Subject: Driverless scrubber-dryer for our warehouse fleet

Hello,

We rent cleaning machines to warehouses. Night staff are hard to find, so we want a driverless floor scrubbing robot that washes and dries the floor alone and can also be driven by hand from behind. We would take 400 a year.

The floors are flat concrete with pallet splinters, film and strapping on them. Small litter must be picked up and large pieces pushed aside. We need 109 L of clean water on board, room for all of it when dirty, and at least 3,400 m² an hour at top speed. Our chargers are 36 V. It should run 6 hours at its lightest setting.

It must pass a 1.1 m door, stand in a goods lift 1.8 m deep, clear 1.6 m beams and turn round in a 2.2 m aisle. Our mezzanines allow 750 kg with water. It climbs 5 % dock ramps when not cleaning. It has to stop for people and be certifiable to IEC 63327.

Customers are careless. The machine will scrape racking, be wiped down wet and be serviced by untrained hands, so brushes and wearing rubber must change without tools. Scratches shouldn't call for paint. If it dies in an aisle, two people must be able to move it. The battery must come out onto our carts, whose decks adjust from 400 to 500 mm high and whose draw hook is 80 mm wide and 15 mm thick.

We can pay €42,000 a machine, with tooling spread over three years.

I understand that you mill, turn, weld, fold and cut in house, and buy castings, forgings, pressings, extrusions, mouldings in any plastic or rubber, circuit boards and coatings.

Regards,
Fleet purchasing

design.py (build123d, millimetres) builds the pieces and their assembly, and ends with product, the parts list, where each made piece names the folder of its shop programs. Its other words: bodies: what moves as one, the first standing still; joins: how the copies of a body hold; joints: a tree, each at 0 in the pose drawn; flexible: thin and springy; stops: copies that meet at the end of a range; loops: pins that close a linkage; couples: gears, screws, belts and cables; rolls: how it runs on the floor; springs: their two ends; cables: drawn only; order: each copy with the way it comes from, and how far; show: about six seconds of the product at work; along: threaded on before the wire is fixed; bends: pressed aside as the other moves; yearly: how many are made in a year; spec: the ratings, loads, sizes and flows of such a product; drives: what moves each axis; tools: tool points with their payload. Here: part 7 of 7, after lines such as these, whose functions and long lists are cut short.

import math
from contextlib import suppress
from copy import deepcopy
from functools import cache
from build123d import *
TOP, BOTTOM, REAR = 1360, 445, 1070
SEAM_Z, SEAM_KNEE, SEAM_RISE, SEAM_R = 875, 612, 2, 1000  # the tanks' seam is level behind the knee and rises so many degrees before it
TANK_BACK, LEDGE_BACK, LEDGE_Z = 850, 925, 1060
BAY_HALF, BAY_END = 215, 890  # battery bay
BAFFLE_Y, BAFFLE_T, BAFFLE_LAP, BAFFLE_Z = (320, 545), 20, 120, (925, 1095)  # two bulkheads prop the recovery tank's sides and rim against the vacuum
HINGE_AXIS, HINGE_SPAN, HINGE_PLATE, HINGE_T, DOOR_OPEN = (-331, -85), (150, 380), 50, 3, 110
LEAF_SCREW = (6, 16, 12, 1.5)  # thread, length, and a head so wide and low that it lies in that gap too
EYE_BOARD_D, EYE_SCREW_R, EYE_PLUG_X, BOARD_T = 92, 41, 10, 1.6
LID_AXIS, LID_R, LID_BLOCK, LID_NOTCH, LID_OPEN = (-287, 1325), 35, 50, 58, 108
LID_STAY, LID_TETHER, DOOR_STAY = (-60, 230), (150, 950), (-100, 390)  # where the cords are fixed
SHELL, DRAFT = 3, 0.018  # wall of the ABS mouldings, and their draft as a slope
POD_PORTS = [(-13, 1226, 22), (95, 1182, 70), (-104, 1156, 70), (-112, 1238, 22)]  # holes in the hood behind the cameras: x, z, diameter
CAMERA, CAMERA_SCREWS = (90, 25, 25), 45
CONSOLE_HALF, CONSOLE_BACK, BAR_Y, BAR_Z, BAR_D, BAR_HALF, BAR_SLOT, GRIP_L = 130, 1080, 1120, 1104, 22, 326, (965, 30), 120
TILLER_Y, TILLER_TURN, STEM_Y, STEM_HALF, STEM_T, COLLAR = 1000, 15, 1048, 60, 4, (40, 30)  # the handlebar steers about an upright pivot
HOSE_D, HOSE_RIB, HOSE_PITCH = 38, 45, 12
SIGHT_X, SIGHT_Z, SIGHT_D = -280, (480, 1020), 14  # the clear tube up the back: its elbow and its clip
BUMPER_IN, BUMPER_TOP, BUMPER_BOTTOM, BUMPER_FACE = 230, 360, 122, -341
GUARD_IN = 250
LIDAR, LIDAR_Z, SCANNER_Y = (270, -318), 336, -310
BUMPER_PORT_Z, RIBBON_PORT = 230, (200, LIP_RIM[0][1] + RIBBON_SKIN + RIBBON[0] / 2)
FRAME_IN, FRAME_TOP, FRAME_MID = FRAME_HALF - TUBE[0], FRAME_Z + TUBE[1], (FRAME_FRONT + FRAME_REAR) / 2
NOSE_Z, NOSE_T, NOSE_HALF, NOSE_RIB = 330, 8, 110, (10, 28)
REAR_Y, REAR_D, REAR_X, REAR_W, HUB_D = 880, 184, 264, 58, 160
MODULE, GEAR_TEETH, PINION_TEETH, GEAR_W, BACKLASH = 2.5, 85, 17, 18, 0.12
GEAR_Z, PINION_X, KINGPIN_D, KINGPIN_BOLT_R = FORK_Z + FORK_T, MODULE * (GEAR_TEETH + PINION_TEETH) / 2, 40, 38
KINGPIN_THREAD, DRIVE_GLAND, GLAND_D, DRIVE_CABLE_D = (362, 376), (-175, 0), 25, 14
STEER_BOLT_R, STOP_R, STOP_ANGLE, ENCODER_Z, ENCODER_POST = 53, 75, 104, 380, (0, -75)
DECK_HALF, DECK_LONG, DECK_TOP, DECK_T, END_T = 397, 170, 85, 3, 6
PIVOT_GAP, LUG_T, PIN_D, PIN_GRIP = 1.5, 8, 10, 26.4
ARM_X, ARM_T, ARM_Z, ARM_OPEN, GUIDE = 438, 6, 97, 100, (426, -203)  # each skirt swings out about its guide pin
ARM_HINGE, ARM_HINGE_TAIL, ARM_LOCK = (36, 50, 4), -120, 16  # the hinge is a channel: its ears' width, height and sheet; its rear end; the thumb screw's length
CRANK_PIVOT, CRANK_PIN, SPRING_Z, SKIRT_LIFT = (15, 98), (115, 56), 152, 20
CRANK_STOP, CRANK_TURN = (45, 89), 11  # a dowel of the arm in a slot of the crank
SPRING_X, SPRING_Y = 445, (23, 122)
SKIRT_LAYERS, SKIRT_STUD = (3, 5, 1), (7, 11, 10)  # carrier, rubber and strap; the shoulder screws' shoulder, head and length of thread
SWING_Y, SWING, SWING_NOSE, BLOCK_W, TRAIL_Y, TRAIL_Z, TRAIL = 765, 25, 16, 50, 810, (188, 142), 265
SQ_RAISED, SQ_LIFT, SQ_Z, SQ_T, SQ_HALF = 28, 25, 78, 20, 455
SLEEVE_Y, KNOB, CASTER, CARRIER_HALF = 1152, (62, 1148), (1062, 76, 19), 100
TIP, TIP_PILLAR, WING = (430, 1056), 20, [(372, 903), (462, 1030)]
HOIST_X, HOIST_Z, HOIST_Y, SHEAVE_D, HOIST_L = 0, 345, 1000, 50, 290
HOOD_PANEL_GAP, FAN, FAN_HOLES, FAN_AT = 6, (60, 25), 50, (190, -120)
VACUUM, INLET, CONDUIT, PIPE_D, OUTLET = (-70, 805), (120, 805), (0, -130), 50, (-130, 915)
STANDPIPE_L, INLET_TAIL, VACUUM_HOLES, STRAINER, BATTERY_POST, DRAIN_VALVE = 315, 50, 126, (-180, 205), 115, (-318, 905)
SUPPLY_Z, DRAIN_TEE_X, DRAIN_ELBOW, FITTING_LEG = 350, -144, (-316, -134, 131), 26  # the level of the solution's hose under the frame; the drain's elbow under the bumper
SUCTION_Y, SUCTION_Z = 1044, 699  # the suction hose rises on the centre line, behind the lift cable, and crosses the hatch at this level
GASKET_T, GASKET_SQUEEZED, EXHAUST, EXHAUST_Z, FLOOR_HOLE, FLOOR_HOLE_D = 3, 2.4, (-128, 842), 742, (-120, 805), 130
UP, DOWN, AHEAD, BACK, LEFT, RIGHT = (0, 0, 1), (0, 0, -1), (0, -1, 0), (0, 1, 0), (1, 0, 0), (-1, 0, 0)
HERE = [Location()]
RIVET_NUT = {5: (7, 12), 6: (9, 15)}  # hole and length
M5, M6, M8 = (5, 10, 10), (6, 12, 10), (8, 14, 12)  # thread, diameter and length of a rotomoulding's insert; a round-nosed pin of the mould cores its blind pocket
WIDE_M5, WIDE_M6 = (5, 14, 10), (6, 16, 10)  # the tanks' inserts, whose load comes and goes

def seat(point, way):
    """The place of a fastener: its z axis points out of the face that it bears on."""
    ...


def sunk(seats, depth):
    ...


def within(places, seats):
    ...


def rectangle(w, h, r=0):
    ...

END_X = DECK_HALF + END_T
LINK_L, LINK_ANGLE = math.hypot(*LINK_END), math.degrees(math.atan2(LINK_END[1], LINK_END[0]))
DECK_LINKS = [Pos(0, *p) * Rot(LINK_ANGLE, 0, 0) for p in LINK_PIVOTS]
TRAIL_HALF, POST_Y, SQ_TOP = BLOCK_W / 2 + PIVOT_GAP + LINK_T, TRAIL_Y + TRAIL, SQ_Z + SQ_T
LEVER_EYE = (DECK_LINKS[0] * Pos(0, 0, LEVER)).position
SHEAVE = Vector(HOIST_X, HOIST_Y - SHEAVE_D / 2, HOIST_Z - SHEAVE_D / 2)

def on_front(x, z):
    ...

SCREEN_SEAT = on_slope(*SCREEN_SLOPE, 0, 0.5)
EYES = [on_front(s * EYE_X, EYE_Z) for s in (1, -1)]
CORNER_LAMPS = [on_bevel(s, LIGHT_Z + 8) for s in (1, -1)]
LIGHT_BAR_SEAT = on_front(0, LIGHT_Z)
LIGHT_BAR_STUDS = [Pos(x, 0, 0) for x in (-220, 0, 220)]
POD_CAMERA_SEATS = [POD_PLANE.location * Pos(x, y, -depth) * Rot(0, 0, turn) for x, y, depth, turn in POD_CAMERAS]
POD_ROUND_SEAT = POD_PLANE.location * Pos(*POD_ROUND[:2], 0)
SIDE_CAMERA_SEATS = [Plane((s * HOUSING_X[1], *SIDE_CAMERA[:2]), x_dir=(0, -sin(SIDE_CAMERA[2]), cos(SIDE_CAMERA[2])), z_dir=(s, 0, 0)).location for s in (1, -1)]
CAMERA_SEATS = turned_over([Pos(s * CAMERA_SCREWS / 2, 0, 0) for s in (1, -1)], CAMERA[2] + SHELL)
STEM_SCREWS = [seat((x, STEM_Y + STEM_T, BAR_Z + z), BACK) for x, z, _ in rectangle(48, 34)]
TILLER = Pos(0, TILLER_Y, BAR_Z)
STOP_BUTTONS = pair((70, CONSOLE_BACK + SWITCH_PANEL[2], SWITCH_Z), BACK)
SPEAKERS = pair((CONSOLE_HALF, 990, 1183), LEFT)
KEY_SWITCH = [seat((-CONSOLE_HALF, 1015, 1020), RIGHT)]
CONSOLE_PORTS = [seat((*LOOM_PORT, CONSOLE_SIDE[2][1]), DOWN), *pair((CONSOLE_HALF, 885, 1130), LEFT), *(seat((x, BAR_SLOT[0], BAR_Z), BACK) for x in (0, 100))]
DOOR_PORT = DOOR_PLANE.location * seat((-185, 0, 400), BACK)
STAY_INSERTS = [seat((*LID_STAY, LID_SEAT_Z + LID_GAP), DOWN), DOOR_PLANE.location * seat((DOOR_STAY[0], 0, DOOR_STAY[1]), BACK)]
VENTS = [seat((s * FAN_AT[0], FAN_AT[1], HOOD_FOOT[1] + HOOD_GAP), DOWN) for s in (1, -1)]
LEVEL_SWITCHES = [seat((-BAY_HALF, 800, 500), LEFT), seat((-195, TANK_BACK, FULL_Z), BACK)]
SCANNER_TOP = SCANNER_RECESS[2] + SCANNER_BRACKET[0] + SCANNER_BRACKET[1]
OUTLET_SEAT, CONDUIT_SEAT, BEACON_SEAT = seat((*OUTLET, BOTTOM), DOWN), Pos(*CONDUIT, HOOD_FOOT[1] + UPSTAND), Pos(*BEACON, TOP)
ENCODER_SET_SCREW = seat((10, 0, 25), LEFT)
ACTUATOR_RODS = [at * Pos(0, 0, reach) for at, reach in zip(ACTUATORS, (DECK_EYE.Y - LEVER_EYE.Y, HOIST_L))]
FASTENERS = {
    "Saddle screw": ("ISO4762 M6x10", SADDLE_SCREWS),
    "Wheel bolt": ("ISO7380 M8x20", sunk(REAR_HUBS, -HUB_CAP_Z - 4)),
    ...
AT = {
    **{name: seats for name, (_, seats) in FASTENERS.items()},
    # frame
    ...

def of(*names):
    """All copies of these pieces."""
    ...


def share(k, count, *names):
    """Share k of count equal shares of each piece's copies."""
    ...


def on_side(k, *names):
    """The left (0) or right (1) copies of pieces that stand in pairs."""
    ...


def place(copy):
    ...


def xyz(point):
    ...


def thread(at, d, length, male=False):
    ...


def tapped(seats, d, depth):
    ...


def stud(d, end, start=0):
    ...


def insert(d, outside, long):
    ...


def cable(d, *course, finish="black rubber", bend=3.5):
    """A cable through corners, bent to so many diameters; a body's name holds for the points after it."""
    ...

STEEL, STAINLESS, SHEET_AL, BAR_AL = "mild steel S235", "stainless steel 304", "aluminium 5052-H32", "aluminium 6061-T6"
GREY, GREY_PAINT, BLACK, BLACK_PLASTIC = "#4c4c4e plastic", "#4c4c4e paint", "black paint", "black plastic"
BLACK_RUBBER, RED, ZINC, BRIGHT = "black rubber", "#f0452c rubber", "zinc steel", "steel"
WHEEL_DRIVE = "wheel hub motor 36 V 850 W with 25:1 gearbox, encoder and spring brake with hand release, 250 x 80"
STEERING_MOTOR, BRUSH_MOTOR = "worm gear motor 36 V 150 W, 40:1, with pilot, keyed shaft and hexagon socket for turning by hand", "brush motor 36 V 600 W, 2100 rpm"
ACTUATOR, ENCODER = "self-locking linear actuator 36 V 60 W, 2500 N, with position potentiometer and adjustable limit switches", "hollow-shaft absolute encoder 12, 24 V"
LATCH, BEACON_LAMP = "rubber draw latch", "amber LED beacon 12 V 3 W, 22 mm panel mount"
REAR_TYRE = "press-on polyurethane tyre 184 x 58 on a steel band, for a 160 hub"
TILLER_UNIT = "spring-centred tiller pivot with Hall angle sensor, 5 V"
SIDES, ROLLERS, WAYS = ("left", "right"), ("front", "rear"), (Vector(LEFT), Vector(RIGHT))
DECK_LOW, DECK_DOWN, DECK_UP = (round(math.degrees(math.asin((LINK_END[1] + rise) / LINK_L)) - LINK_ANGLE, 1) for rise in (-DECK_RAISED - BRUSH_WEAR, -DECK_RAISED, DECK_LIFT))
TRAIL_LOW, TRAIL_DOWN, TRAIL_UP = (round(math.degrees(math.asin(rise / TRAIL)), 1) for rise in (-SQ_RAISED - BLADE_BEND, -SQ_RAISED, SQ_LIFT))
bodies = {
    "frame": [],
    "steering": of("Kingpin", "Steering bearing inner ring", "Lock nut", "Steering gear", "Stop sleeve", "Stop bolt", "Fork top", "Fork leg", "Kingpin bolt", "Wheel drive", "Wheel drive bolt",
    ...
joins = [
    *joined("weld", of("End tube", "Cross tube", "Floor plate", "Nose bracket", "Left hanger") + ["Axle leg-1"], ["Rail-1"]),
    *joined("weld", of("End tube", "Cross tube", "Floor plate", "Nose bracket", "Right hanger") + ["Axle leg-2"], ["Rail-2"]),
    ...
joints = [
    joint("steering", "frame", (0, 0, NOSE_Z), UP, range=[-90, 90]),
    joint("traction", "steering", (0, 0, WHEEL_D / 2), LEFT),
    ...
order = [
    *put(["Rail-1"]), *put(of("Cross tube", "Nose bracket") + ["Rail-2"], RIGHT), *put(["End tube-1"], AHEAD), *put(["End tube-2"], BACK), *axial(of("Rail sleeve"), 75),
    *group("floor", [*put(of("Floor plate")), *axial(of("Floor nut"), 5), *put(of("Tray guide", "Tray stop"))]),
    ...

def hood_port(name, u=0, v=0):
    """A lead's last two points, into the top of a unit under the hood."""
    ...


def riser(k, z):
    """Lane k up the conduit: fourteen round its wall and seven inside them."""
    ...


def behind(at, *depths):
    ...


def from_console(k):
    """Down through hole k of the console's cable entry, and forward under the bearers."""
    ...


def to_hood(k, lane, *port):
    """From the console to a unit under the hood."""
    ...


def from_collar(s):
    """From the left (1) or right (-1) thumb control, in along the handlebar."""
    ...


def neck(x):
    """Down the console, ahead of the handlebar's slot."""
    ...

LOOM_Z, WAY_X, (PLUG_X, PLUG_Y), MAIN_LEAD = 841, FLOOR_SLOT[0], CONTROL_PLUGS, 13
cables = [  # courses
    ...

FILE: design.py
    cable(4, "frame", (-80, 325, 812), (-80, 420, 812), (-185, 750, 780), (-185, 800, 500), (10 - BAY_HALF, 800, 500)),
    cable(4, "frame", *behind(LEVEL_SWITCHES[1], -10, -35), *behind(CONSOLE_PORTS[2] * Pos(3.5, 0, 0), -25, 105), *neck(-25), *from_console(4), (10, 325, 800)),
    cable(8, "frame", (112, 34, 800), (112, 34, 845), *riser(0, 845), *hood_port("Converter", -35)),
    cable(5, "frame", (-90, -30, 820), (-90, -60, 820), *riser(6, 830), *hood_port("Safety relay", -22, -12)),
    # safe torque off and safe brake of the traction controller; safe torque off of the steering driver
    cable(6, "frame", (-55, 40, 818), (-55, 0, 818), *riser(16, 850), *hood_port("Safety relay", -22, 0)),
    cable(5, "frame", (72, 60, 805), (72, 30, 805), (60, -20, 830), *riser(4, 830), *hood_port("Safety relay", 22, 0)),
    # CAN: computer to traction controller, on to the steering driver, and on to the cleaning driver
    cable(5, "frame", (-40, 40, 818), (-40, 0, 818), *riser(5, 840), *hood_port("Computer", 75, -50)),
    *(cable(5, "frame", (*a, 795), (*b, 795)) for a, b in (((15, 140), (65, 140)), ((85, 160), (85, 205)))),
    *(cable(d, "frame", (x, LIDAR[1] + 30, z), (x, y - 15, z), (WAY_X, y, z), (WAY_X, y, 600), (WAY_X, y + 35, top), *riser(lane, top), *hood_port(*port))
      for d, x, y, z, top, lane, port in ((6, 275, -175, 366, 860, 12, ("Ethernet switch", 38, -12)), (5, 266, -183, 366, 868, 11, ("Safety relay", 7, -12)))),
    *(cable(d, "frame", (30 - LIDAR[0], 2 * FRAME_MID - LIDAR[1], z), (x - 8, 2 * FRAME_MID - LIDAR[1], z), (x, y, z), (x, y, LOOM_Z), (x, 400, LOOM_Z), (x + 20, -60, LOOM_Z), *riser(lane, LOOM_Z + rise), *hood_port(*port))
      for d, x, y, z, rise, lane, port in ((6, -171, 812, 354, 14, 7, ("Ethernet switch", 20, -12)), (5, -178, 805, 362, 24, 17, ("Safety relay", -7, -12)))),
    cable(6, "frame", (0, SCANNER_Y, SCANNER_TOP - 58), (0, SCANNER_Y, BUMPER_PORT_Z), (0, -202, BUMPER_PORT_Z), (-110, -195, 330), (-WAY_X, -170, 360), (-WAY_X, -170, 600), (-WAY_X, -140, 865), *riser(9, 865),
          *hood_port("Ethernet switch", 2, -12)),
    cable(4, "frame", (*RIBBON_PORT, BUMPER_BOTTOM + 0.5), (*RIBBON_PORT, 107), (WAY_X, -160, 107), (WAY_X, -160, 600), (WAY_X, -115, 845), *riser(13, 835), *hood_port("Safety relay", 22, -12)),
    cable(6, "door", *behind(EYES[1], 42, 75), *behind(DOOR_PORT, 30, -35), "frame", (-185, -130, 745), (-185, -20, 745), (-135, -20, 745), (-135, -125, 745), (-125, -125, 835), *riser(8, 835),
          *hood_port("Control board", -PLUG_X, -PLUG_Y)),  # its loop pays out as the door opens
    cable(4, "door", *behind(EYES[1] * Pos(EYE_PLUG_X, 0, 0), 42, 62), *behind(EYES[0], 62, 42)),
    cable(4, "door", *behind(EYES[1] * Pos(-EYE_PLUG_X, 0, 0), 42, 62), *behind(LIGHT_BAR_SEAT * LIGHT_BAR_STUDS[0], 50, 9)),
    *(cable(3, "door", *behind(LIGHT_BAR_SEAT * Pos(s * 222, 0, 0), 9, 28), *behind(lamp, 30, 9)) for s, lamp in zip((1, -1), CORNER_LAMPS)),
    cable(5, "frame", *behind(STOP_BUTTONS[1], 40, 60), *behind(STOP_BUTTONS[0], 60, 40)),
    cable(6, "frame", *behind(STOP_BUTTONS[0] * Pos(0, 6, 0), 40, 70), *to_hood(1, 14, "Safety relay", 0, 12)),
    cable(4, "frame", *behind(KEY_SWITCH[0], 35, 70), *to_hood(3, 3, "Converter", -15, -18)),
    cable(5, "frame", *behind(KEY_SWITCH[0] * Pos(0, 6, 0), 35, 80), *to_hood(8, 10, "Safety relay", -7, 0)),  # automatic or manual
    cable(6, "frame", *behind(SCREEN_SEAT, 25, 80), *neck(-4), *to_hood(5, 18, "Ethernet switch", -18, -12)),
    cable(3, "frame", *behind(SPEAKERS[1], 30), *behind(SPEAKERS[0], 30)),
    cable(4, "frame", *behind(SPEAKERS[0] * Pos(0, 8, 0), 30, 70), *neck(12), *to_hood(7, 20, "Control board", 0, -PLUG_Y)),
    *(cable(5, "frame", *behind(at, CAMERA[2], 75), *behind(port * Pos(-2.5, 0, 0), -40, 110), *neck(s * 19), *to_hood(k, lane, "Computer", 40 + 12 * s, -50))
      for s, at, port, k, lane in zip((1, -1), SIDE_CAMERA_SEATS, CONSOLE_PORTS[1:], (0, 2), (1, 2))),
    # the hold-to-run switch goes straight to the safety relay, with a slack loop in the console's slot; the throttle goes by the tiller's lead to the computer
    cable(5, "tiller", *from_collar(1), "frame", (120, 1020, BAR_Z), *behind(CONSOLE_PORTS[4], -25, 24), (90, 941, 1050), *to_hood(9, 19, "Safety relay", 7, 0)),
    cable(4, "tiller", *from_collar(-1), (-75, STEM_Y - 5, BAR_Z), (-36, STEM_Y - 5, BAR_Z)),
    cable(6, "frame", *behind(CONSOLE_PORTS[3], 0, 27), (4, 938, 1040), *to_hood(6, 15, "Computer", 10, -50)),
    *(cable(5, "frame", *behind(at, depth, depth + 12), *behind(on_front(x, z), 25), *hood_port("Computer", u, 50))
      for at, depth, (x, z, _), u in zip([*POD_CAMERA_SEATS, POD_ROUND_SEAT], (*3 * [CAMERA[2]], 20), POD_PORTS, (50, 75, 0, 25))),
    cable(4, "frame", *behind(BEACON_SEAT, 12, 30), (-190, -40, 1310), *hood_port("Control board", -PLUG_X, PLUG_Y)),
    cable(3, "frame", (FAN_AT[0], FAN_AT[1] + FAN[0] / 2, VENTS[0].position.Z + 25), (FAN_AT[0], FAN_AT[1] + 45, VENTS[0].position.Z + 25), *hood_port("Converter", 15, -18)),
    *(cable(5, "frame", *hood_port(*a)[::-1], *hood_port(*b)) for a, b in (
        (("Converter", 0, 15), ("Computer", -10, -50)), (("Converter", 15, 0), ("Ethernet switch", -20, 10)), (("Converter", -35, 18), ("Safety relay", 20, 12)),
        (("Converter", 35, 15), ("Control board", PLUG_X, -PLUG_Y)), (("Converter", 40, -15), ("Radio modem", 0, -20)), (("Computer", -70, -50), ("Ethernet switch", -38, -12)),
        (("Computer", -40, 50), ("Radio modem", 0, 20)), (("Computer", 80, 0), ("Control board", PLUG_X, PLUG_Y)), (("Safety relay", -20, 12), ("Computer", 62, -35)))),
    # lift cable of the squeegee
    cable(3, "hoist", ACTUATOR_RODS[1].position + Vector(0, PIN_D / 2, 0), "frame", (0, SHEAVE.Y, HOIST_Z), (0, SHEAVE.Y + 17.7, SHEAVE.Z + 17.7), (0, HOIST_Y, SHEAVE.Z), "squeegee lift",
          (0, HOIST_Y, TRAIL_Z[0] + 26), finish="steel"),
    # slack nylon cords, 772 and 705 long, that hold the open lid, past its balance, and the open door: both are taut at 105 degrees and stretch to the stops
    cable(4, "lid", *behind(STAY_INSERTS[0] * Pos(9, 0, 0), -1, -60), "frame", (-185, 250, 990), (-40, 215, 925), (LID_TETHER[0], 215, LID_TETHER[1]), (LID_TETHER[0], BAFFLE_Y[0], LID_TETHER[1])),
    cable(4, "door", *behind(STAY_INSERTS[1] * Pos(9, 0, 0), -1, -20), "frame", (-50, -160, 756), (-30, -25, 756), (30, -25, 756), (50, -180, 756), (175, -180, 756), (180, -115, 847), place("Panel screw-1").position - Vector(6, 0, 0)),
    # the stretch hose from the squeegee, which gives 40 mm as this swings and drops; the vacuum's exhaust
    cable(42, "squeegee", (0, SLEEVE_Y, SQ_Z + 65), (0, SLEEVE_Y, 230), "frame", (0, SUCTION_Y, 400), (0, SUCTION_Y, SUCTION_Z), (*INLET, SUCTION_Z), (*INLET, SEAM_Z - INLET_TAIL), bend=3),
    cable(HOSE_D, "frame", (*EXHAUST, EXHAUST_Z), (*EXHAUST, 400)),
    # solution from the shut-off valve by tee, strainer and pump to the solenoid valve; the drain from the tee, clear of the raised deck; sight tube
    cable(16, "frame", (OUTLET[0], OUTLET[1] - 2 * FITTING_LEG, SUPPLY_Z), (OUTLET[0], 820, SUPPLY_Z), (DRAIN_TEE_X, 700, SUPPLY_Z), (DRAIN_TEE_X, STRAINER[1] + FITTING_LEG, SUPPLY_Z)),
    cable(13, "frame", (-172, 215, 368), (-172, 215, 422), (-182, 397, 422)),
    cable(13, "frame", (-180, 397, 396), (-180, 335, 396), "deck", (-240, 280, 300), (-240, 280, 222)),
    cable(16, "frame", (DRAIN_TEE_X, STRAINER[1] - FITTING_LEG, SUPPLY_Z), (DRAIN_TEE_X, 128, SUPPLY_Z), (DRAIN_TEE_X, 128, 250), (-208, 90, DRAIN_ELBOW[2]), (-208, -20, DRAIN_ELBOW[2]), (-180, *DRAIN_ELBOW[1:]),
          Vector(DRAIN_ELBOW) + Vector(FITTING_LEG, 0, 0), bend=3),
    cable(16, "frame", Vector(DRAIN_ELBOW) + Vector(0, FITTING_LEG, 0), (DRAIN_ELBOW[0], 72, DRAIN_ELBOW[2]), (DRAIN_ELBOW[0], 235, 382), (DRAIN_ELBOW[0], 560, 382), (DRAIN_VALVE[0], 825, 298),
          (DRAIN_VALVE[0], DRAIN_VALVE[1] - 50, 298), bend=7),
    cable(SIGHT_D, "frame", (SIGHT_X, REAR + 12, SIGHT_Z[0] + 28), (SIGHT_X, REAR + 12, 890), (SIGHT_X, 975, 945), (SIGHT_X, LEDGE_BACK + 9, 1005), (SIGHT_X, LEDGE_BACK + 9, LEDGE_Z + 10), finish="clear"),
]

product = {
    "name": "Floor scrubbing robot",
    "yearly": 400,
    "pieces": {
        **{name: {"bought": size} for name, (size, _) in FASTENERS.items()},
        # frame
        "Rail": {"folder": "rail", "material": STEEL, "finish": BLACK},
        "End tube": {"folder": "end_tube", "material": STEEL, "finish": BLACK},
        "Cross tube": {"folder": "cross_tube", "material": STEEL, "finish": BLACK},
        "Rail sleeve": {"folder": "rail_sleeve", "material": STEEL, "finish": BLACK},
        "Rivet nut": {"bought": "knurled rivet nut M6, reduced head", "finish": ZINC, "grams": 3, "threads": tapped(HERE, 6, RIVET_NUT[6][1])},
        "Small rivet nut": {"bought": "knurled rivet nut M5, reduced head", "finish": ZINC, "grams": 2, "threads": tapped(HERE, 5, RIVET_NUT[5][1])},
        "Floor plate": {"folder": "floor_plate", "material": STEEL, "finish": BLACK},
        "Floor nut": {"bought": "CLINCH M6"},
        "Long edging": {"bought": "rubber edge trim, 620 long", "finish": BLACK_RUBBER, "grams": 12, "material": "rubber EPDM"},
        "Short edging": {"bought": "rubber edge trim, 300 long", "finish": BLACK_RUBBER, "grams": 6, "material": "rubber EPDM"},
        "Floor grommet": {"bought": "rubber grommet 130", "finish": BLACK_RUBBER, "grams": 8, "material": "rubber EPDM"},
        "Tray guide": {"folder": "tray_guide", "material": STEEL, "finish": BLACK},
        "Tray stop": {"folder": "tray_stop", "material": STEEL, "finish": BLACK},
        "Nose bracket": {"folder": "nose_bracket", "material": STEEL, "finish": BLACK},
        "Nose rib": {"folder": "nose_rib", "material": STEEL, "finish": BLACK},
        "Cable gland": {"bought": "brass cable gland M25 x 1.5 for a 14 mm cable", "finish": BRIGHT, "grams": 55, "threads": stud(GLAND_D, 15)},
        "Gland nut": {"bought": "gland lock nut M25 x 1.5", "finish": BRIGHT, "grams": 10, "threads": tapped([Pos(0, 0, 5)], GLAND_D, 5)},
        "Left hanger": {"folder": "left_hanger", "material": STEEL, "finish": BLACK},
        "Right hanger": {"folder": "right_hanger", "material": STEEL, "finish": BLACK},
        "Link bracket": {"folder": "link_bracket", "material": STEEL, "finish": BLACK},
        "Actuator lug": {"folder": "actuator_lug", "material": STEEL, "finish": BLACK},
        "Actuator saddle": {"folder": "actuator_saddle", "material": STEEL, "finish": BLACK},
        "Sheave lug": {"folder": "sheave_lug", "material": STEEL, "finish": BLACK},
        "Cable keeper": {"bought": "ISO2338 5x26"},
        "Axle leg": {"folder": "axle_leg", "material": STEEL, "finish": BLACK},
        "Axle beam": {"folder": "axle_beam", "material": STEEL, "finish": BLACK},
        "Swing stop": {"folder": "swing_stop", "material": STEEL, "finish": BLACK},
        # rear wheels
        "Stub axle": {"folder": "stub_axle", "material": "steel C45", "finish": ZINC, "threads": stud(20, 47, REAR_X - GUARD_IN + 6)},
        "Axle nut": {"bought": "ISO4032 M20"},
        "Wheel hub": {"folder": "wheel_hub", "material": BAR_AL, "finish": "aluminium"},
        "Tyre": {"bought": REAR_TYRE, "finish": "#3a3a3c rubber", "grams": 330, "material": "rubber"},
        "Tyre band": {"bought": REAR_TYRE, "finish": "blackened steel", "grams": 710, "material": "structural steel S355"},
        "Wheel bearing inner ring": {"bought": "BEARING 6205"},
        "Wheel bearing outer ring": {"bought": "BEARING 6205"},
        "Wheel spacer": {"folder": "wheel_spacer", "material": STEEL, "finish": ZINC},
        "Wheel cap": {"folder": "wheel_cap", "material": BAR_AL, "finish": "aluminium"},
        # steered drive
        "Steering housing": {"folder": "steering_housing", "material": "steel C45", "finish": ZINC},
        "Steering bearing inner ring": {"bought": "tapered roller bearing 32008 with sealing ring", "finish": BRIGHT, "grams": 135},
        "Steering bearing outer ring": {"bought": "tapered roller bearing 32008 with sealing ring", "finish": BRIGHT, "grams": 135},
        "Kingpin": {"folder": "kingpin", "material": "steel C45", "finish": ZINC, "threads": [thread(Pos(0, 0, KINGPIN_THREAD[1]), KINGPIN_D, KINGPIN_THREAD[1] - KINGPIN_THREAD[0], True)]},
        "Lock nut": {"bought": "self-locking bearing nut KM8, M40 x 1.5", "finish": BRIGHT, "grams": 85, "threads": [thread(Pos(0, 0, 9), KINGPIN_D, 9)]},
        "Steering gear": {"folder": "steering_gear", "material": "steel C45", "finish": "blackened steel"},
        "Stop sleeve": {"bought": "steel spacer 20 x 10.5 x 20", "finish": ZINC, "grams": 35},
        "Fork top": {"folder": "fork_top", "material": STEEL, "finish": BLACK},
        "Fork leg": {"folder": "fork_leg", "material": STEEL, "finish": BLACK},
        "Wheel drive": {"bought": WHEEL_DRIVE, "finish": BLACK, "grams": 17000},
        "Drive wheel": {"bought": WHEEL_DRIVE, "finish": "#3a3a3c rubber", "grams": 8000},
        "Steering motor": {"bought": STEERING_MOTOR, "finish": BLACK, "grams": 3600, "threads": tapped([seat((u, v, 0), DOWN) for u, v, _ in rectangle(60, 60)], 6, 14)},
        "Steering motor shaft": {"bought": STEERING_MOTOR, "finish": BRIGHT, "grams": 220, "threads": tapped([seat((0, 0, 0.5), DOWN)], 6, 15.5)},
        "Pinion": {"folder": "pinion", "material": "steel C45", "finish": "blackened steel"},
        "Pinion key": {"bought": "parallel key DIN 6885 A 6 x 6 x 25", "finish": BRIGHT, "grams": 7},
        "Pinion washer": {"bought": "shaft end washer 6.6 x 28 x 2", "finish": ZINC, "grams": 9},
        "Pinion guard": {"folder": "pinion_guard", "material": STEEL, "finish": BLACK},
        "Steering encoder": {"bought": ENCODER, "finish": BLACK_PLASTIC, "grams": 180},
        "Encoder hub": {"bought": ENCODER, "finish": BRIGHT, "grams": 30, "threads": tapped([ENCODER_SET_SCREW], 4, 4)},
        "Encoder pillar": {"bought": "hexagon pillar M5 x 50", "finish": ZINC, "grams": 20, "threads": stud(5, NOSE_T) + tapped([Pos(0, 0, ENCODER_Z - NOSE_Z)], 5, 12)},
        # deck and lift
        "Deck link": {"folder": "deck_link", "material": STEEL, "finish": BLACK},
        "Lift lever": {"folder": "lift_lever", "material": STEEL, "finish": BLACK},
        "Deck bush": {"bought": "flanged polymer bush 10 x 12 x 7", "finish": BLACK_PLASTIC, "grams": 1},
        "Deck pivot": {"bought": "shoulder screw 10 x 8, M8 x 9 with locking patch", "finish": BRIGHT, "grams": 19, "threads": stud(8, 9)},
        "Actuator": {"bought": ACTUATOR, "finish": BLACK, "grams": 2200},
        "Actuator rod": {"bought": ACTUATOR, "finish": BRIGHT, "grams": 400},
        "Actuator pin": {"folder": "actuator_pin", "material": STAINLESS, "finish": "stainless steel"},
        "Actuator clip": {"bought": "DIN6799 8"},
        "Deck housing": {"folder": "deck_housing", "material": STEEL, "finish": BLACK},
        "End plate": {"folder": "end_plate", "material": STEEL, "finish": BLACK},
        "Motor shroud": {"folder": "motor_shroud", "material": STEEL, "finish": BLACK},
        "Shroud nut": {"bought": "CLINCH M6"},
        "Deck tower": {"folder": "deck_tower", "material": STEEL, "finish": BLACK},
        "Apron": {"folder": "apron", "material": STEEL, "finish": BLACK},
        "Apron nut": {"bought": "ISO7040 M5"},
        "Bearing housing": {"folder": "bearing_housing", "material": BAR_AL, "finish": "aluminium"},
        "Roller bearing inner ring": {"bought": "BEARING 6002"},
        "Roller bearing outer ring": {"bought": "BEARING 6002"},
        "Drive shaft": {"folder": "drive_shaft", "material": STAINLESS, "finish": "stainless steel"},
        "Drive pin": {"bought": "ISO2338 6x45"},
        "Roller pulley": {"folder": "roller_pulley", "material": BAR_AL, "finish": "aluminium"},
        "Roller key": {"bought": "parallel key DIN 6885 A 5 x 5 x 16", "finish": BRIGHT, "grams": 3},
        "Roller circlip": {"bought": "circlip DIN 471 15", "finish": "stainless steel", "grams": 1, "flexible": True},
        "Brush motor": {"bought": BRUSH_MOTOR, "finish": "#77777a paint", "grams": 6500, "threads": tapped([Pos(u, v, 0) for u, v, _ in rectangle(64, 64)], 6, 13)},
        "Brush motor shaft": {"bought": BRUSH_MOTOR, "finish": BRIGHT, "grams": 80},
        "Motor pulley": {"folder": "motor_pulley", "material": BAR_AL, "finish": "aluminium"},
        "Motor key": {"bought": "parallel key DIN 6885 A 5 x 5 x 12", "finish": BRIGHT, "grams": 2},
        "Motor circlip": {"bought": "circlip DIN 471 14", "finish": "stainless steel", "grams": 1, "flexible": True},
        "Belt": {"bought": "self-tensioning elastic ribbed belt 5 PJ 530", "finish": BLACK_RUBBER, "grams": 25, "material": "rubber"},
        "Belt cover": {"folder": "belt_cover", "material": "ABS", "finish": BLACK_PLASTIC},
        "Belt cover washer": {"bought": "ISO7089 M5"},
        "Brush": {"bought": "cylindrical brush 140 x 790, nylon on a polypropylene core", "finish": BLACK_PLASTIC, "grams": 2600},
        "Idler plug": {"folder": "idler_plug", "material": "acetal (POM)", "finish": BLACK_PLASTIC},
        "Idler spring": {"bought": "stainless crest-to-crest wave spring 45 x 35, free length 14, 40 N at 9, solid at 4", "finish": "stainless steel", "grams": 14},
        "Idler bearing inner ring": {"bought": "BEARING 6002"},
        "Idler bearing outer ring": {"bought": "BEARING 6002"},
        "Idler stub": {"folder": "idler_stub", "material": STAINLESS, "finish": "stainless steel"},
        "Idler door": {"folder": "idler_door", "material": STEEL, "finish": BLACK},
        "Idler door screw": {"bought": "knurled thumb screw DIN 464 M6 x 10", "finish": "stainless steel", "grams": 26, "threads": stud(6, 10)},
        "Spray bar": {"folder": "spray_bar", "material": STAINLESS, "finish": "stainless steel"},
        "Spray boss": {"folder": "spray_boss", "material": STAINLESS, "finish": "stainless steel"},
        "Spray bar plug": {"bought": "ribbed rubber plug for square tube 16", "finish": BLACK_RUBBER, "grams": 2, "material": "rubber EPDM"},
        "Solenoid valve": {"bought": "solenoid water valve 36 V 8 W", "finish": BLACK_PLASTIC, "grams": 180, "threads": stud(8, 12)},
        "Debris bin": {"folder": "debris_bin", "material": STAINLESS, "finish": "stainless steel"},
        "Bin end": {"folder": "bin_end", "material": STAINLESS, "finish": "stainless steel"},
        "Bin front": {"folder": "bin_front", "material": STAINLESS, "finish": "stainless steel"},
        "Bin sill": {"folder": "bin_sill", "material": STEEL, "finish": BLACK},
        "Bin rail": {"folder": "bin_rail", "material": STEEL, "finish": BLACK},
        # side skirts
        "Skirt hinge": {"folder": "skirt_hinge", "material": STEEL, "finish": BLACK},
        "Skirt hinge bush": {"bought": "flanged polymer bush 10 x 12 x 5", "finish": BLACK_PLASTIC, "grams": 1},
        "Skirt hinge washer": {"bought": "ISO7089 M6"},
        "Arm pillar": {"bought": "hexagon pillar M6 x 35", "finish": "stainless steel", "grams": 22, "threads": stud(6, END_T) + tapped([Pos(0, 0, ARM_X - END_X)], 6, 12)},
        "Arm lock": {"bought": "knurled thumb screw DIN 464 M6 x 16", "finish": "stainless steel", "grams": 27, "threads": stud(6, ARM_LOCK)},
        "Skirt arm": {"folder": "skirt_arm", "material": STAINLESS, "finish": "stainless steel"},
        "Crank stop": {"bought": "ISO2338 5x12"},
        "Skirt crank": {"folder": "skirt_crank", "material": STAINLESS, "finish": "stainless steel"},
        "Crank bush": {"bought": "flanged polymer bush 10 x 12 x 7", "finish": BLACK_PLASTIC, "grams": 1},
        "Crank pivot": {"bought": "shoulder screw 10 x 8, M8 x 9 with locking patch", "finish": BRIGHT, "grams": 19, "threads": stud(8, 9)},
        "Crank pin": {"bought": "shoulder screw 10 x 4, M8 x 9 with locking patch", "finish": BRIGHT, "grams": 16, "threads": stud(8, 9)},
        "Skirt spring": {"folder": "skirt_spring", "material": STAINLESS, "finish": "stainless steel"},
        "Guide block": {"folder": "guide_block", "material": BAR_AL, "finish": "aluminium"},
        "Guide pin": {"bought": "clevis pin 10 x 105 with clip groove", "finish": "stainless steel", "grams": 68},
        "Guide clip": {"bought": "DIN6799 8"},
        "Skirt slider": {"folder": "skirt_slider", "material": "acetal (POM)", "finish": "white plastic"},
        "Slider screw": {"bought": "shoulder screw 10 x 4, M8 x 9 with locking patch", "finish": BRIGHT, "grams": 16, "threads": stud(8, 9)},
        "Left skirt carrier": {"folder": "left_skirt_carrier", "material": STAINLESS, "finish": "stainless steel"},
        "Left skirt": {"folder": "left_skirt", "material": "rubber NR", "finish": RED},
        "Left skirt strap": {"folder": "left_skirt_strap", "material": STAINLESS, "finish": "stainless steel"},
        "Right skirt carrier": {"folder": "right_skirt_carrier", "material": STAINLESS, "finish": "stainless steel"},
        "Right skirt": {"folder": "right_skirt", "material": "rubber NR", "finish": RED},
        "Right skirt strap": {"folder": "right_skirt_strap", "material": STAINLESS, "finish": "stainless steel"},
        "Skirt screw": {"bought": "low-head shoulder screw 7 x 6, M5 x 10", "finish": "stainless steel", "grams": 5, "threads": stud(5, SKIRT_STUD[2])},
        "Skirt nut": {"bought": "ISO7040 M5"},
        "Strap latch": {"bought": "weld-on over-centre latch 36", "finish": "stainless steel", "grams": 18, "material": STAINLESS},
        # squeegee
        "Swing block": {"folder": "swing_block", "material": BAR_AL, "finish": "aluminium"},
        "Swing bush": {"bought": "flanged polymer bush 16 x 18 x 13", "finish": BLACK_PLASTIC, "grams": 2},
        "Swing pin": {"bought": "clevis pin 16 x 150 with clip groove", "finish": "stainless steel", "grams": 245},
        "Swing clip": {"bought": "DIN6799 12"},
        "Trailing link": {"folder": "trailing_link", "material": STEEL, "finish": BLACK},
        "Trail bush": {"bought": "flanged polymer bush 10 x 12 x 7", "finish": BLACK_PLASTIC, "grams": 1},
        "Trail pivot": {"bought": "shoulder screw 10 x 8, M8 x 13 with locking patch", "finish": BRIGHT, "grams": 19, "threads": stud(8, 13)},
        "Sheave": {"folder": "sheave", "material": "acetal (POM)", "finish": BLACK_PLASTIC},
        "Sheave pin": {"bought": "shoulder screw 10 x 20, M8 x 9 with locking patch", "finish": BRIGHT, "grams": 26, "threads": stud(8, 9)},
        "Squeegee post": {"folder": "squeegee_post", "material": BAR_AL, "finish": "aluminium"},
        "Squeegee carrier": {"folder": "squeegee_carrier", "material": STEEL, "finish": BLACK},
        "Squeegee body": {"folder": "squeegee_body", "material": BAR_AL, "finish": BLACK},
        "Squeegee knob": {"bought": "star knob 40, M8 x 22", "finish": BLACK_PLASTIC, "grams": 35, "threads": stud(8, 22)},
        "Jack nut": {"bought": "ISO4035 M6"},
        "Blade screw": {"bought": "knurled thumb screw M5 x 16, head 16", "finish": "stainless steel", "grams": 13, "threads": stud(5, 16)},
        "Flat thumb screw": {"bought": "flat knurled thumb screw M5 x 16, bevelled head 16 x 4", "finish": "stainless steel", "grams": 8, "threads": stud(5, 16)},
        "Rear blade": {"folder": "rear_blade", "material": "rubber NR", "finish": RED},
        "Rear band": {"folder": "rear_band", "material": STAINLESS, "finish": BLACK},
        "Front blade": {"folder": "front_blade", "material": "rubber NR", "finish": BLACK_RUBBER},
        "Front band": {"folder": "front_band", "material": STAINLESS, "finish": BLACK},
        "Squeegee end": {"folder": "squeegee_end", "material": "rubber NR", "finish": RED},
        "Blade washer": {"bought": "large washer 5.3 x 15 x 1.5", "finish": "stainless steel", "grams": 2},
        "Hose sleeve": {"folder": "hose_sleeve", "material": BAR_AL, "finish": BLACK},
        "Roller": {"folder": "roller", "material": "acetal (POM)", "finish": BLACK_PLASTIC},
        "Roller pin": {"bought": "shoulder screw 10 x 20, M8 x 9 with locking patch", "finish": BRIGHT, "grams": 26, "threads": stud(8, 9)},
        "Caster pin": {"bought": "shoulder screw 10 x 20, M8 x 19", "finish": BRIGHT, "grams": 30, "threads": stud(8, 19)},
        "Caster washer": {"bought": "ISO7089 M8"},
        "Caster nut": {"bought": "ISO7040 M8"},
        "Roller pillar": {"bought": "hexagon pillar M8 x 20", "finish": ZINC, "grams": 25, "threads": stud(8, 16) + tapped([Pos(0, 0, TIP_PILLAR)], 8, 12)},
        "Left wing bracket": {"folder": "left_wing_bracket", "material": STEEL, "finish": BLACK},
        "Right wing bracket": {"folder": "right_wing_bracket", "material": STEEL, "finish": BLACK},
        "Wing": {"folder": "wing", "material": "rubber NR", "finish": BLACK_RUBBER},
        "Wing bracket nut": {"bought": "CLINCH M5"},

        # bumper, diverter and guards
        "Bumper": {"folder": "bumper", "material": "HDPE", "finish": GREY},
        "Bumper insert": insert(*M8),
        "Lip rail insert": insert(*M5),
        "Bumper lip": {"folder": "bumper_lip", "material": "foam", "finish": "#2a2a2c rubber"},
        "Lip rail": {"folder": "lip_rail", "material": STEEL, "finish": BLACK},
        "Ribbon switch": {"bought": "ribbon safety switch 860 x 16, 24 V", "finish": BLACK_RUBBER, "grams": 90},
        "Diverter plate": {"folder": "diverter_plate", "material": STEEL, "finish": BLACK},
        "Diverter wall": {"folder": "diverter_wall", "material": STEEL, "finish": BLACK},
        "Diverter strip": {"folder": "diverter_strip", "material": "rubber NR", "finish": BLACK_RUBBER},
        "Diverter band": {"folder": "diverter_band", "material": STAINLESS, "finish": "stainless steel"},
        "Diverter nut": {"bought": "CLINCH M5"},
        "Hanger nut": {"bought": "ISO7040 M8"},
        "Left guard": {"folder": "left_guard", "material": "HDPE", "finish": GREY},
        "Right guard": {"folder": "right_guard", "material": "HDPE", "finish": GREY},
        "Guard insert": insert(*M8),
        "Fascia": {"folder": "fascia", "material": STEEL, "finish": BLACK},
        # lidars and scanner
        "Lidar bracket": {"folder": "lidar_bracket", "material": STAINLESS, "finish": "stainless steel"},
        "Lidar guard": {"folder": "lidar_guard", "material": STAINLESS, "finish": "stainless steel"},
        "Lidar": {"bought": "270 degree safety lidar, 24 V 4 W, Ethernet, two safety outputs and field-select inputs", "finish": BLACK_PLASTIC, "grams": 250, "threads": tapped([seat((x, 0, 0), DOWN) for x in (-20, 20)], 4, 8)},
        "Scanner bracket": {"folder": "scanner_bracket", "material": STEEL, "finish": BLACK},
        "Scanner": {"bought": "laser scanner, 3 W by power over Ethernet", "finish": BLACK_PLASTIC, "grams": 140, "threads": tapped([Pos(x, 0, 0) for x in (-14, 14)], 4, 8)},
        # solution tank and supply
        "Solution tank": {"folder": "solution_tank", "material": "HDPE", "finish": GREY},
        "Tank insert": insert(*M8),
        "Tank bolt washer": {"bought": "extra large washer ISO 7094 9 x 28 x 3", "finish": ZINC, "grams": 13},
        "Filler cap": {"bought": "vented rubber filler cap 50", "finish": BLACK_RUBBER, "grams": 110, "material": "rubber EPDM"},
        "Level switch": {"bought": "side-entry float switch with reed contact, 24 V", "finish": BLACK_PLASTIC, "grams": 35},
        "Tank grommet": {"bought": "sealing grommet 17 x 23", "finish": BLACK_RUBBER, "grams": 2, "material": "rubber EPDM"},
        "Outlet fitting": {"bought": "spin-weld hose fitting 12", "finish": BLACK_PLASTIC, "grams": 12, "material": "HDPE"},
        "Sight elbow": {"bought": "spin-weld hose elbow 10", "finish": BLACK_PLASTIC, "grams": 12, "material": "HDPE"},
        "Shut-off valve": {"bought": "angled ball valve, push-fit 14 to hose 12", "finish": BLACK_PLASTIC, "grams": 90},
        "Drain valve": {"bought": "ball valve 12 with snap-in foot", "finish": "#b4b6b8 plastic", "grams": 110},
        "Drain elbow": {"bought": "brass hose elbow 12 in a snap-in clip", "finish": "brass", "grams": 70},
        "Drain tee": {"bought": "hose tee 12 with push-fit stem", "finish": BLACK_PLASTIC, "grams": 10},
        "Strainer": {"bought": "bowl strainer 12, 80 mesh", "finish": BLACK_PLASTIC, "grams": 160},
        "Pump": {"bought": "diaphragm pump 36 V 30 W, 4 L/min", "finish": BLACK_PLASTIC, "grams": 700},
        "Battery tray": {"folder": "battery_tray", "material": STEEL, "finish": BLACK},
        "Tray washer": {"bought": "heavy washer DIN 7349 6.4 x 17 x 3", "finish": "stainless steel", "grams": 5},
        "Battery": {"bought": "sealed AGM deep-cycle battery 6 V 275 Ah", "finish": "#55585c plastic", "grams": 35000},
        "Battery stop": {"folder": "battery_stop", "material": STEEL, "finish": BLACK},
        "Slide tape": {"bought": "self-adhesive UHMW slide tape 40 x 1", "finish": BLACK_PLASTIC, "grams": 35},
        "Battery boot": {"bought": "battery terminal lug 50 mm2 in an insulating boot", "finish": BLACK_RUBBER, "grams": 30, "material": "rubber"},
        "Hold-down": {"folder": "hold_down", "material": STEEL, "finish": BLACK},
        "Hold-down washer": {"bought": "ISO7089 M8"},
        "Hold-down nut": {"bought": "ISO7040 M8"},
        "Power panel": {"folder": "power_panel", "material": SHEET_AL, "finish": "aluminium"},
        "Panel insert": insert(*WIDE_M6),
        "Panel washer": {"bought": "heavy washer DIN 7349 6.4 x 17 x 3", "finish": "stainless steel", "grams": 5},
        "Steering driver": {"bought": "servo driver 36 V 15 A with safe torque off, CAN", "finish": BLACK_PLASTIC, "grams": 300},
        "Traction controller": {"bought": "traction controller 36 V 90 A with precharge, safe torque off and safe brake output, CAN", "finish": BLACK_PLASTIC, "grams": 1100},
        "Cleaning driver": {"bought": "cleaning-machine controller 36 V, 3 x 40 A and 4 x 10 A fused outputs, with precharge and safe torque off, CAN", "finish": BLACK_PLASTIC, "grams": 1600},
        "Contactor": {"bought": "sealed contactor 36 V 250 A, breaks 1500 A, 24 V coil, with mirror contact", "finish": BLACK_PLASTIC, "grams": 500},
        "Main fuse": {"bought": "fuse holder with 200 A fuse", "finish": BLACK_PLASTIC, "grams": 120},
        "Fuse box": {"bought": "fuse box 58 V with a 5 A, a 10 A and a 20 A fuse", "finish": BLACK_PLASTIC, "grams": 60},
        "Battery plug": {"bought": "two-pole battery connector 350 A", "finish": BLACK_PLASTIC, "grams": 480},
        "Power panel nut": {"bought": "CLINCH M5"},
        # recovery tank and lid
        "Recovery tank": {"folder": "recovery_tank", "material": "HDPE", "finish": GREY},
        "Bearer": {"folder": "bearer", "material": STEEL, "finish": BLACK},
        "Bearer washer": {"bought": "ISO7089 M6"},
        "Seam washer": {"bought": "ISO7089 M8"},
        "Tank washer": {"bought": "large washer ISO 7093 6.4 x 18 x 1.6", "finish": "stainless steel", "grams": 3},
        "Recovery insert": insert(*WIDE_M6),
        "Baffle": {"folder": "baffle", "material": "HDPE", "finish": BLACK_PLASTIC},
        "Front rib": {"folder": "front_rib", "material": "HDPE", "finish": BLACK_PLASTIC},
        "Rear rib": {"folder": "rear_rib", "material": "HDPE", "finish": BLACK_PLASTIC},
        "Stay tube": {"folder": "stay_tube", "material": "HDPE", "finish": BLACK_PLASTIC},
        "Standpipe": {"folder": "standpipe", "material": "HDPE", "finish": BLACK_PLASTIC},
        "Inlet pipe": {"folder": "inlet_pipe", "material": "HDPE", "finish": BLACK_PLASTIC},
        "Drain spigot": {"folder": "drain_spigot", "material": "HDPE", "finish": BLACK_PLASTIC},
        "Conduit": {"folder": "conduit", "material": "HDPE", "finish": BLACK_PLASTIC},
        "Float cage": {"bought": "push-on float shut-off cage 50 with O-ring", "finish": BLACK_PLASTIC, "grams": 220},
        "Strainer basket": {"bought": "push-on debris basket 38 with O-ring", "finish": BLACK_PLASTIC, "grams": 220},
        "Vacuum gasket": {"folder": "vacuum_gasket", "material": "rubber EPDM", "finish": BLACK_RUBBER},
        "Vacuum motor": {"bought": "three-stage vacuum motor 36 V 600 W, 16 kPa, with slotted flange", "finish": BLACK, "grams": 3000},
        "Rear cover": {"folder": "rear_cover", "material": STEEL, "finish": GREY_PAINT},
        "Drain hose": {"bought": "ribbed PVC drain hose 38", "finish": BLACK_PLASTIC, "grams": 550, "material": "PVC", "flexible": True},
        "Hose clamp": {"bought": "worm-drive hose clamp 45", "finish": BLACK, "grams": 20},
        "Drain cap": {"bought": "drain hose cuff with cap 38", "finish": BLACK_RUBBER, "grams": 120, "material": "rubber"},
        "Hose clip": {"bought": "spring tool clip 45", "finish": BLACK, "grams": 50},
        "Tube clip": {"bought": "nylon P-clip 14", "finish": BLACK_PLASTIC, "grams": 2},
        "Clip insert": insert(*WIDE_M5),
        "Keeper insert": insert(*M5),
        "Lid": {"folder": "lid", "material": "HDPE", "finish": "white plastic"},
        "Lid insert": insert(*M5),
        "Lid seal": {"bought": "push-on foam edge seal", "finish": BLACK_RUBBER, "grams": 120, "material": "foam"},
        "Lid block": {"folder": "lid_block", "material": "aluminium 6063-T6", "finish": BLACK},
        "Lid pin": {"bought": "ISO2338 10x70"},
        "Lid washer": {"bought": "nylon spacer 10 x 18 x 3.5", "finish": BLACK_PLASTIC, "grams": 1},
        "Latch base": {"bought": LATCH, "finish": BLACK_PLASTIC, "grams": 20},
        "Latch strap": {"bought": LATCH, "finish": BLACK_RUBBER, "grams": 40, "material": "rubber"},
        "Latch keeper": {"bought": "ball-head latch keeper M5", "finish": "stainless steel", "grams": 5, "threads": stud(5, 9)},
        "Stay eye": {"bought": "crimped cord eye 5", "finish": "stainless steel", "grams": 2},
        # hood and cameras
        "Hood": {"folder": "hood", "material": "HDPE", "finish": GREY},
        "Hood insert": insert(*M6),
        "Fan": {"bought": "fan 60 x 25, 24 V 2 W", "finish": BLACK_PLASTIC, "grams": 60, "material": "PBT-GF30"},
        "Hood panel": {"folder": "hood_panel", "material": SHEET_AL, "finish": "aluminium"},
        "Hood panel spacer": {"bought": "aluminium spacer 15 x 6.4 x 6", "finish": "aluminium", "grams": 2},
        "Hood panel washer": {"bought": "ISO7089 M6"},
        "Computer": {"bought": "fanless navigation computer with inertial sensor, 24 V 45 W", "finish": BLACK_PLASTIC, "grams": 1500},
        "Ethernet switch": {"bought": "Ethernet switch, 8 ports, 24 V 4 W, with 30 W of power over Ethernet", "finish": BLACK_PLASTIC, "grams": 180},
        "Converter": {"bought": "DC converter 36 V to 24 V 6 A and 12 V 4 A, with remote on input", "finish": BLACK_PLASTIC, "grams": 350},
        "Safety relay": {"bought": "configurable safety relay 24 V with eight two-channel inputs, four safety outputs and four signal outputs", "finish": BLACK_PLASTIC, "grams": 200},
        "Radio modem": {"bought": "Wi-Fi and LTE modem 24 V 4 W", "finish": BLACK_PLASTIC, "grams": 110},
        "Hood panel nut": {"bought": "CLINCH M5"},
        "Standoff": {"bought": "STANDOFF M3x10"},
        "Control board": {"folder": "control_board", "material": "FR4", "finish": "green plastic"},
        "Camera pod": {"folder": "camera_pod", "material": "ABS", "finish": "#38383a plastic"},
        "Left camera housing": {"folder": "left_camera_housing", "material": "ABS", "finish": "#38383a plastic"},
        "Right camera housing": {"folder": "right_camera_housing", "material": "ABS", "finish": "#38383a plastic"},
        "Camera": {"bought": "3D camera, USB, 5 V 3 W", "finish": "#151517 plastic", "grams": 75, "threads": tapped(sunk(CAMERA_SEATS, SHELL), 3, 5)},
        "Colour camera": {"bought": "snap-in colour camera 24, USB, 5 V 1 W", "finish": "#151517 plastic", "grams": 20},
        "Beacon base": {"bought": BEACON_LAMP, "finish": BLACK_PLASTIC, "grams": 40, "threads": stud(22, 12)},
        "Beacon dome": {"bought": BEACON_LAMP, "finish": "#f08c0a plastic", "grams": 20},
        # door and lamps
        "Hinge plate": {"folder": "hinge_plate", "material": STAINLESS, "finish": "stainless steel"},
        "Lower hinge lug": {"folder": "lower_hinge_lug", "material": STAINLESS, "finish": "stainless steel"},
        "Upper hinge lug": {"folder": "upper_hinge_lug", "material": STAINLESS, "finish": "stainless steel"},
        "Hinge insert": insert(*WIDE_M5),
        "Hinge leaf": {"folder": "hinge_leaf", "material": STAINLESS, "finish": "stainless steel"},
        "Hinge knuckle": {"folder": "hinge_knuckle", "material": STAINLESS, "finish": "stainless steel"},
        "Hinge bush": {"bought": "flanged polymer bush 8 x 10 x 11", "finish": BLACK_PLASTIC, "grams": 1},
        "Hinge pin": {"bought": "clevis pin 8 x 155 with clip groove", "finish": "stainless steel", "grams": 62},
        "Hinge clip": {"bought": "DIN6799 6"},
        "Door": {"folder": "door", "material": "HDPE", "finish": GREY},
        "Door insert": insert(*M5),
        "Leaf insert": insert(*M6),
        "Leaf screw": {"bought": "ultra-low head socket screw M6 x 16, head 12 x 1.5", "finish": ZINC, "grams": 4, "threads": stud(*LEAF_SCREW[:2])},
        "Door pull": {"folder": "door_pull", "material": STAINLESS, "finish": "stainless steel"},
        "Catch magnet": {"bought": "snap-in magnetic catch 20, 60 N", "finish": BRIGHT, "grams": 15},
        "Striker": {"bought": "steel striker 19 for a magnetic catch, M5", "finish": ZINC, "grams": 10, "threads": stud(5, 9)},
        "Eye ring": {"folder": "eye_ring", "material": "acrylic", "finish": "#ecebf7 plastic"},
        "Pupil": {"folder": "pupil", "material": "acrylic", "finish": "#26242e plastic"},
        "Eye board": {"folder": "eye_board", "material": "FR4", "finish": "white plastic"},
        "Light bar": {"bought": "LED light bar 520, 12 V 6 W, snap-in studs", "finish": "#7dffb0 plastic", "grams": 110},
        "Corner lamp": {"bought": "LED marker lamp 80, 12 V 1 W, snap-in stud", "finish": "white plastic", "grams": 20},
        # console
        "Console": {"folder": "console", "material": "HDPE", "finish": BLACK_PLASTIC},
        "Touchscreen": {"bought": "panel touchscreen 8 inch, 8 W by power over Ethernet", "finish": "#151517 plastic", "grams": 700},
        "Switch panel": {"folder": "switch_panel", "material": STEEL, "finish": BLACK},
        "Stop button": {"bought": "emergency stop button 22, two break contacts, 24 V", "finish": "red plastic", "grams": 60, "threads": stud(22, 15)},
        "Key switch": {"bought": "key switch 22, off / automatic / manual, three contacts, 36 V 5 A", "finish": BRIGHT, "grams": 60, "threads": stud(22, 15)},
        "Panel nut": {"bought": "ring nut M22 x 1", "finish": BLACK_PLASTIC, "grams": 2, "threads": tapped([Pos(0, 0, 5)], 22, 5)},
        "Speaker": {"bought": "snap-in speaker 50, 8 ohm 3 W", "finish": BLACK_PLASTIC, "grams": 70},
        "Cable entry": {"bought": "snap-in split cable entry 50 with grommets for 10 leads", "finish": BLACK_PLASTIC, "grams": 30},
        "Tiller base": {"bought": TILLER_UNIT, "finish": BLACK, "grams": 620},
        "Tiller arm": {"bought": TILLER_UNIT, "finish": BLACK, "grams": 350, "threads": tapped(within([TILLER.inverse()], sunk(STEM_SCREWS, STEM_T)), 6, 10)},
        "Tiller backing": {"folder": "tiller_backing", "material": STEEL, "finish": ZINC},
        "Tiller nut": {"bought": "CLINCH M6"},
        "Throttle": {"bought": "clamp-on thumb throttle 22, forward and reverse, Hall sensor 5 V", "finish": BLACK_PLASTIC, "grams": 60},
        "Hold-to-run switch": {"bought": "clamp-on hold-to-run thumb switch 22, two contacts, 24 V", "finish": BLACK_PLASTIC, "grams": 55},
        "Handle stem": {"folder": "handle_stem", "material": STEEL, "finish": BLACK},
        "Handlebar": {"folder": "handlebar", "material": STEEL, "finish": BLACK},
        "Grip": {"bought": "rubber handle grip 22 x 120", "finish": BLACK_RUBBER, "grams": 70, "material": "rubber"},
    },
    "bodies": bodies,
    "joins": joins,
    "joints": joints,
    # Door and lid each hang on a cord, which is taut just before the stop named here
    "stops": [*({"joint": "swing", "at": s * SWING, "between": ["Trailing link-1", stop]} for s, stop in zip((-1, 1), of("Swing stop"))),
              *({"joint": f"{s} {name}", "at": at, "between": on_side(k, *copies)} for k, s in enumerate(SIDES) for name, at, *copies in (
                  ("slider", 0, "Skirt slider", "Guide pin"), ("slider", SKIRT_LIFT, "Skirt slider", "Skirt hinge"), ("crank", 0, "Skirt crank", "Crank stop"), ("crank", CRANK_TURN, "Skirt crank", "Crank stop"),
                  ("arm", 0, "Skirt arm", "Arm pillar"), ("arm", ARM_OPEN, "Skirt arm", "Skirt hinge"))),
              {"joint": "bin", "at": 0, "between": of("Bin front", "Bin rail")}, *({"joint": "tiller", "at": s * TILLER_TURN, "between": of("Tiller arm", "Tiller base")} for s in (-1, 1)),
              {"joint": "door", "at": 0, "between": of("Catch magnet", "Striker")}, {"joint": "door", "at": DOOR_OPEN, "between": of("Hinge leaf", "Lower hinge lug")},
              {"joint": "lid", "at": 0, "between": of("Lid", "Lid seal")}, {"joint": "lid", "at": LID_OPEN, "between": ["Lid-1", "Lid block-1"]}],
    "loops": [{"between": ["lower deck link", "deck"], "at": xyz((DECK_LINKS[1] * Pos(0, LINK_L, 0)).position), "axis": LEFT},
              # The pin bears on one end of the lever's slot, and leaves it once the brushes carry the deck
              {"between": ["deck rod", "deck lift"], "at": xyz(LEVER_EYE), "axis": LEFT},
              {"between": ["lower trailing link", "squeegee"], "at": [0, POST_Y, TRAIL_Z[1]], "axis": LEFT},
              *({"between": [f"{s} skirt", f"{s} crank"], "type": "slot", "at": xyz(at.position), "axis": LEFT, "along": BACK} for s, at in zip(SIDES, AT["Crank pin"]))],
    "couples": [{"follows": "pinion", "drive": "steering", "ratio": -GEAR_TEETH / PINION_TEETH, "between": of("Pinion", "Steering gear")},
                *({"follows": f"{s} rotor", "drive": f"{s} brush", "between": share(k, 2, "Motor pulley", "Roller pulley"), "belt": f"Belt-{k + 1}"} for k, s in enumerate(ROLLERS)),
                # On the floor the hoist pays out 40 mm more, so that the squeegee floats and swings on a slack cable
                {"follows": "hoist", "drive": "squeegee lift", "ratio": round(math.radians(HOIST_Y - TRAIL_Y), 3), "cable": True}],
    "bends": [share(k, 2, "Latch strap", "Latch keeper") for k in range(2)],
    "springs": [{"copy": spring, "from": [f"{s} crank", xyz(at.position)], "to": [f"{s} arm", xyz((at * Pos(0, 0, SPRING_Y[1] - SPRING_Y[0])).position)]}
                for spring, s, at in zip(of("Skirt spring"), SIDES, AT["Skirt spring"])],
    # The two actuators have no brake: their screws lock themselves
    "drives": [{"joint": "steering", "by": of("Steering motor", "Steering motor shaft"), "rated": 55, "peak": 110, "speed": 90},
               {"joint": "traction", "by": of("Wheel drive", "Drive wheel"), "rated": 76, "peak": 190, "speed": 618, "brake": True},
               {"joint": "deck lift", "by": ["Actuator-1", "Actuator rod-1"], "rated": 190, "peak": 190, "speed": 5, "brake": True},
               {"joint": "squeegee lift", "by": ["Actuator-2", "Actuator rod-2"], "rated": 470, "peak": 470, "speed": 3, "brake": True},
               *({"joint": f"{s} brush", "by": share(k, 2, "Brush motor", "Brush motor shaft"), "rated": 6.5, "peak": 14, "speed": 5040} for k, s in enumerate(ROLLERS))],
    "rolls": {"along": AHEAD, "wheels": [["traction", "Drive wheel-1"], ["left wheel", "Tyre-1"], ["right wheel", "Tyre-2"]], "driven_by": "traction"},
    "tools": [{"on": "Solution tank-1", "at": [0, 450, 660], "payload_kg": 109}],
    "cables": cables,
    "order": order,
    "show": [{"light": True, "seconds": 0.4},
             {"move": {"deck lift": DECK_UP, "squeegee lift": TRAIL_UP}, "seconds": 0.8},
             {"move": {"steering": 60, "swing": 15}, "seconds": 0.7},
             {"move": {"steering": -60, "swing": -15}, "seconds": 1},
             {"move": {"steering": 0, "swing": 0, "deck lift": DECK_DOWN, "squeegee lift": TRAIL_DOWN}, "seconds": 1},
             {"move": {"traction": 360, "front brush": 2160, "rear brush": 2160}, "seconds": 2.5, "steady": True}],
    "spec": {"size": [980, 1590, 1400], "grams": 526000, "volts": 36, "run_hours": 6,
             "flows": [{"of": "air", "bar": 0.16, "in": [*INLET, SEAM_Z - INLET_TAIL + 5], "out": [*VACUUM, SEAM_Z + 5], "bore": 25}]},
}
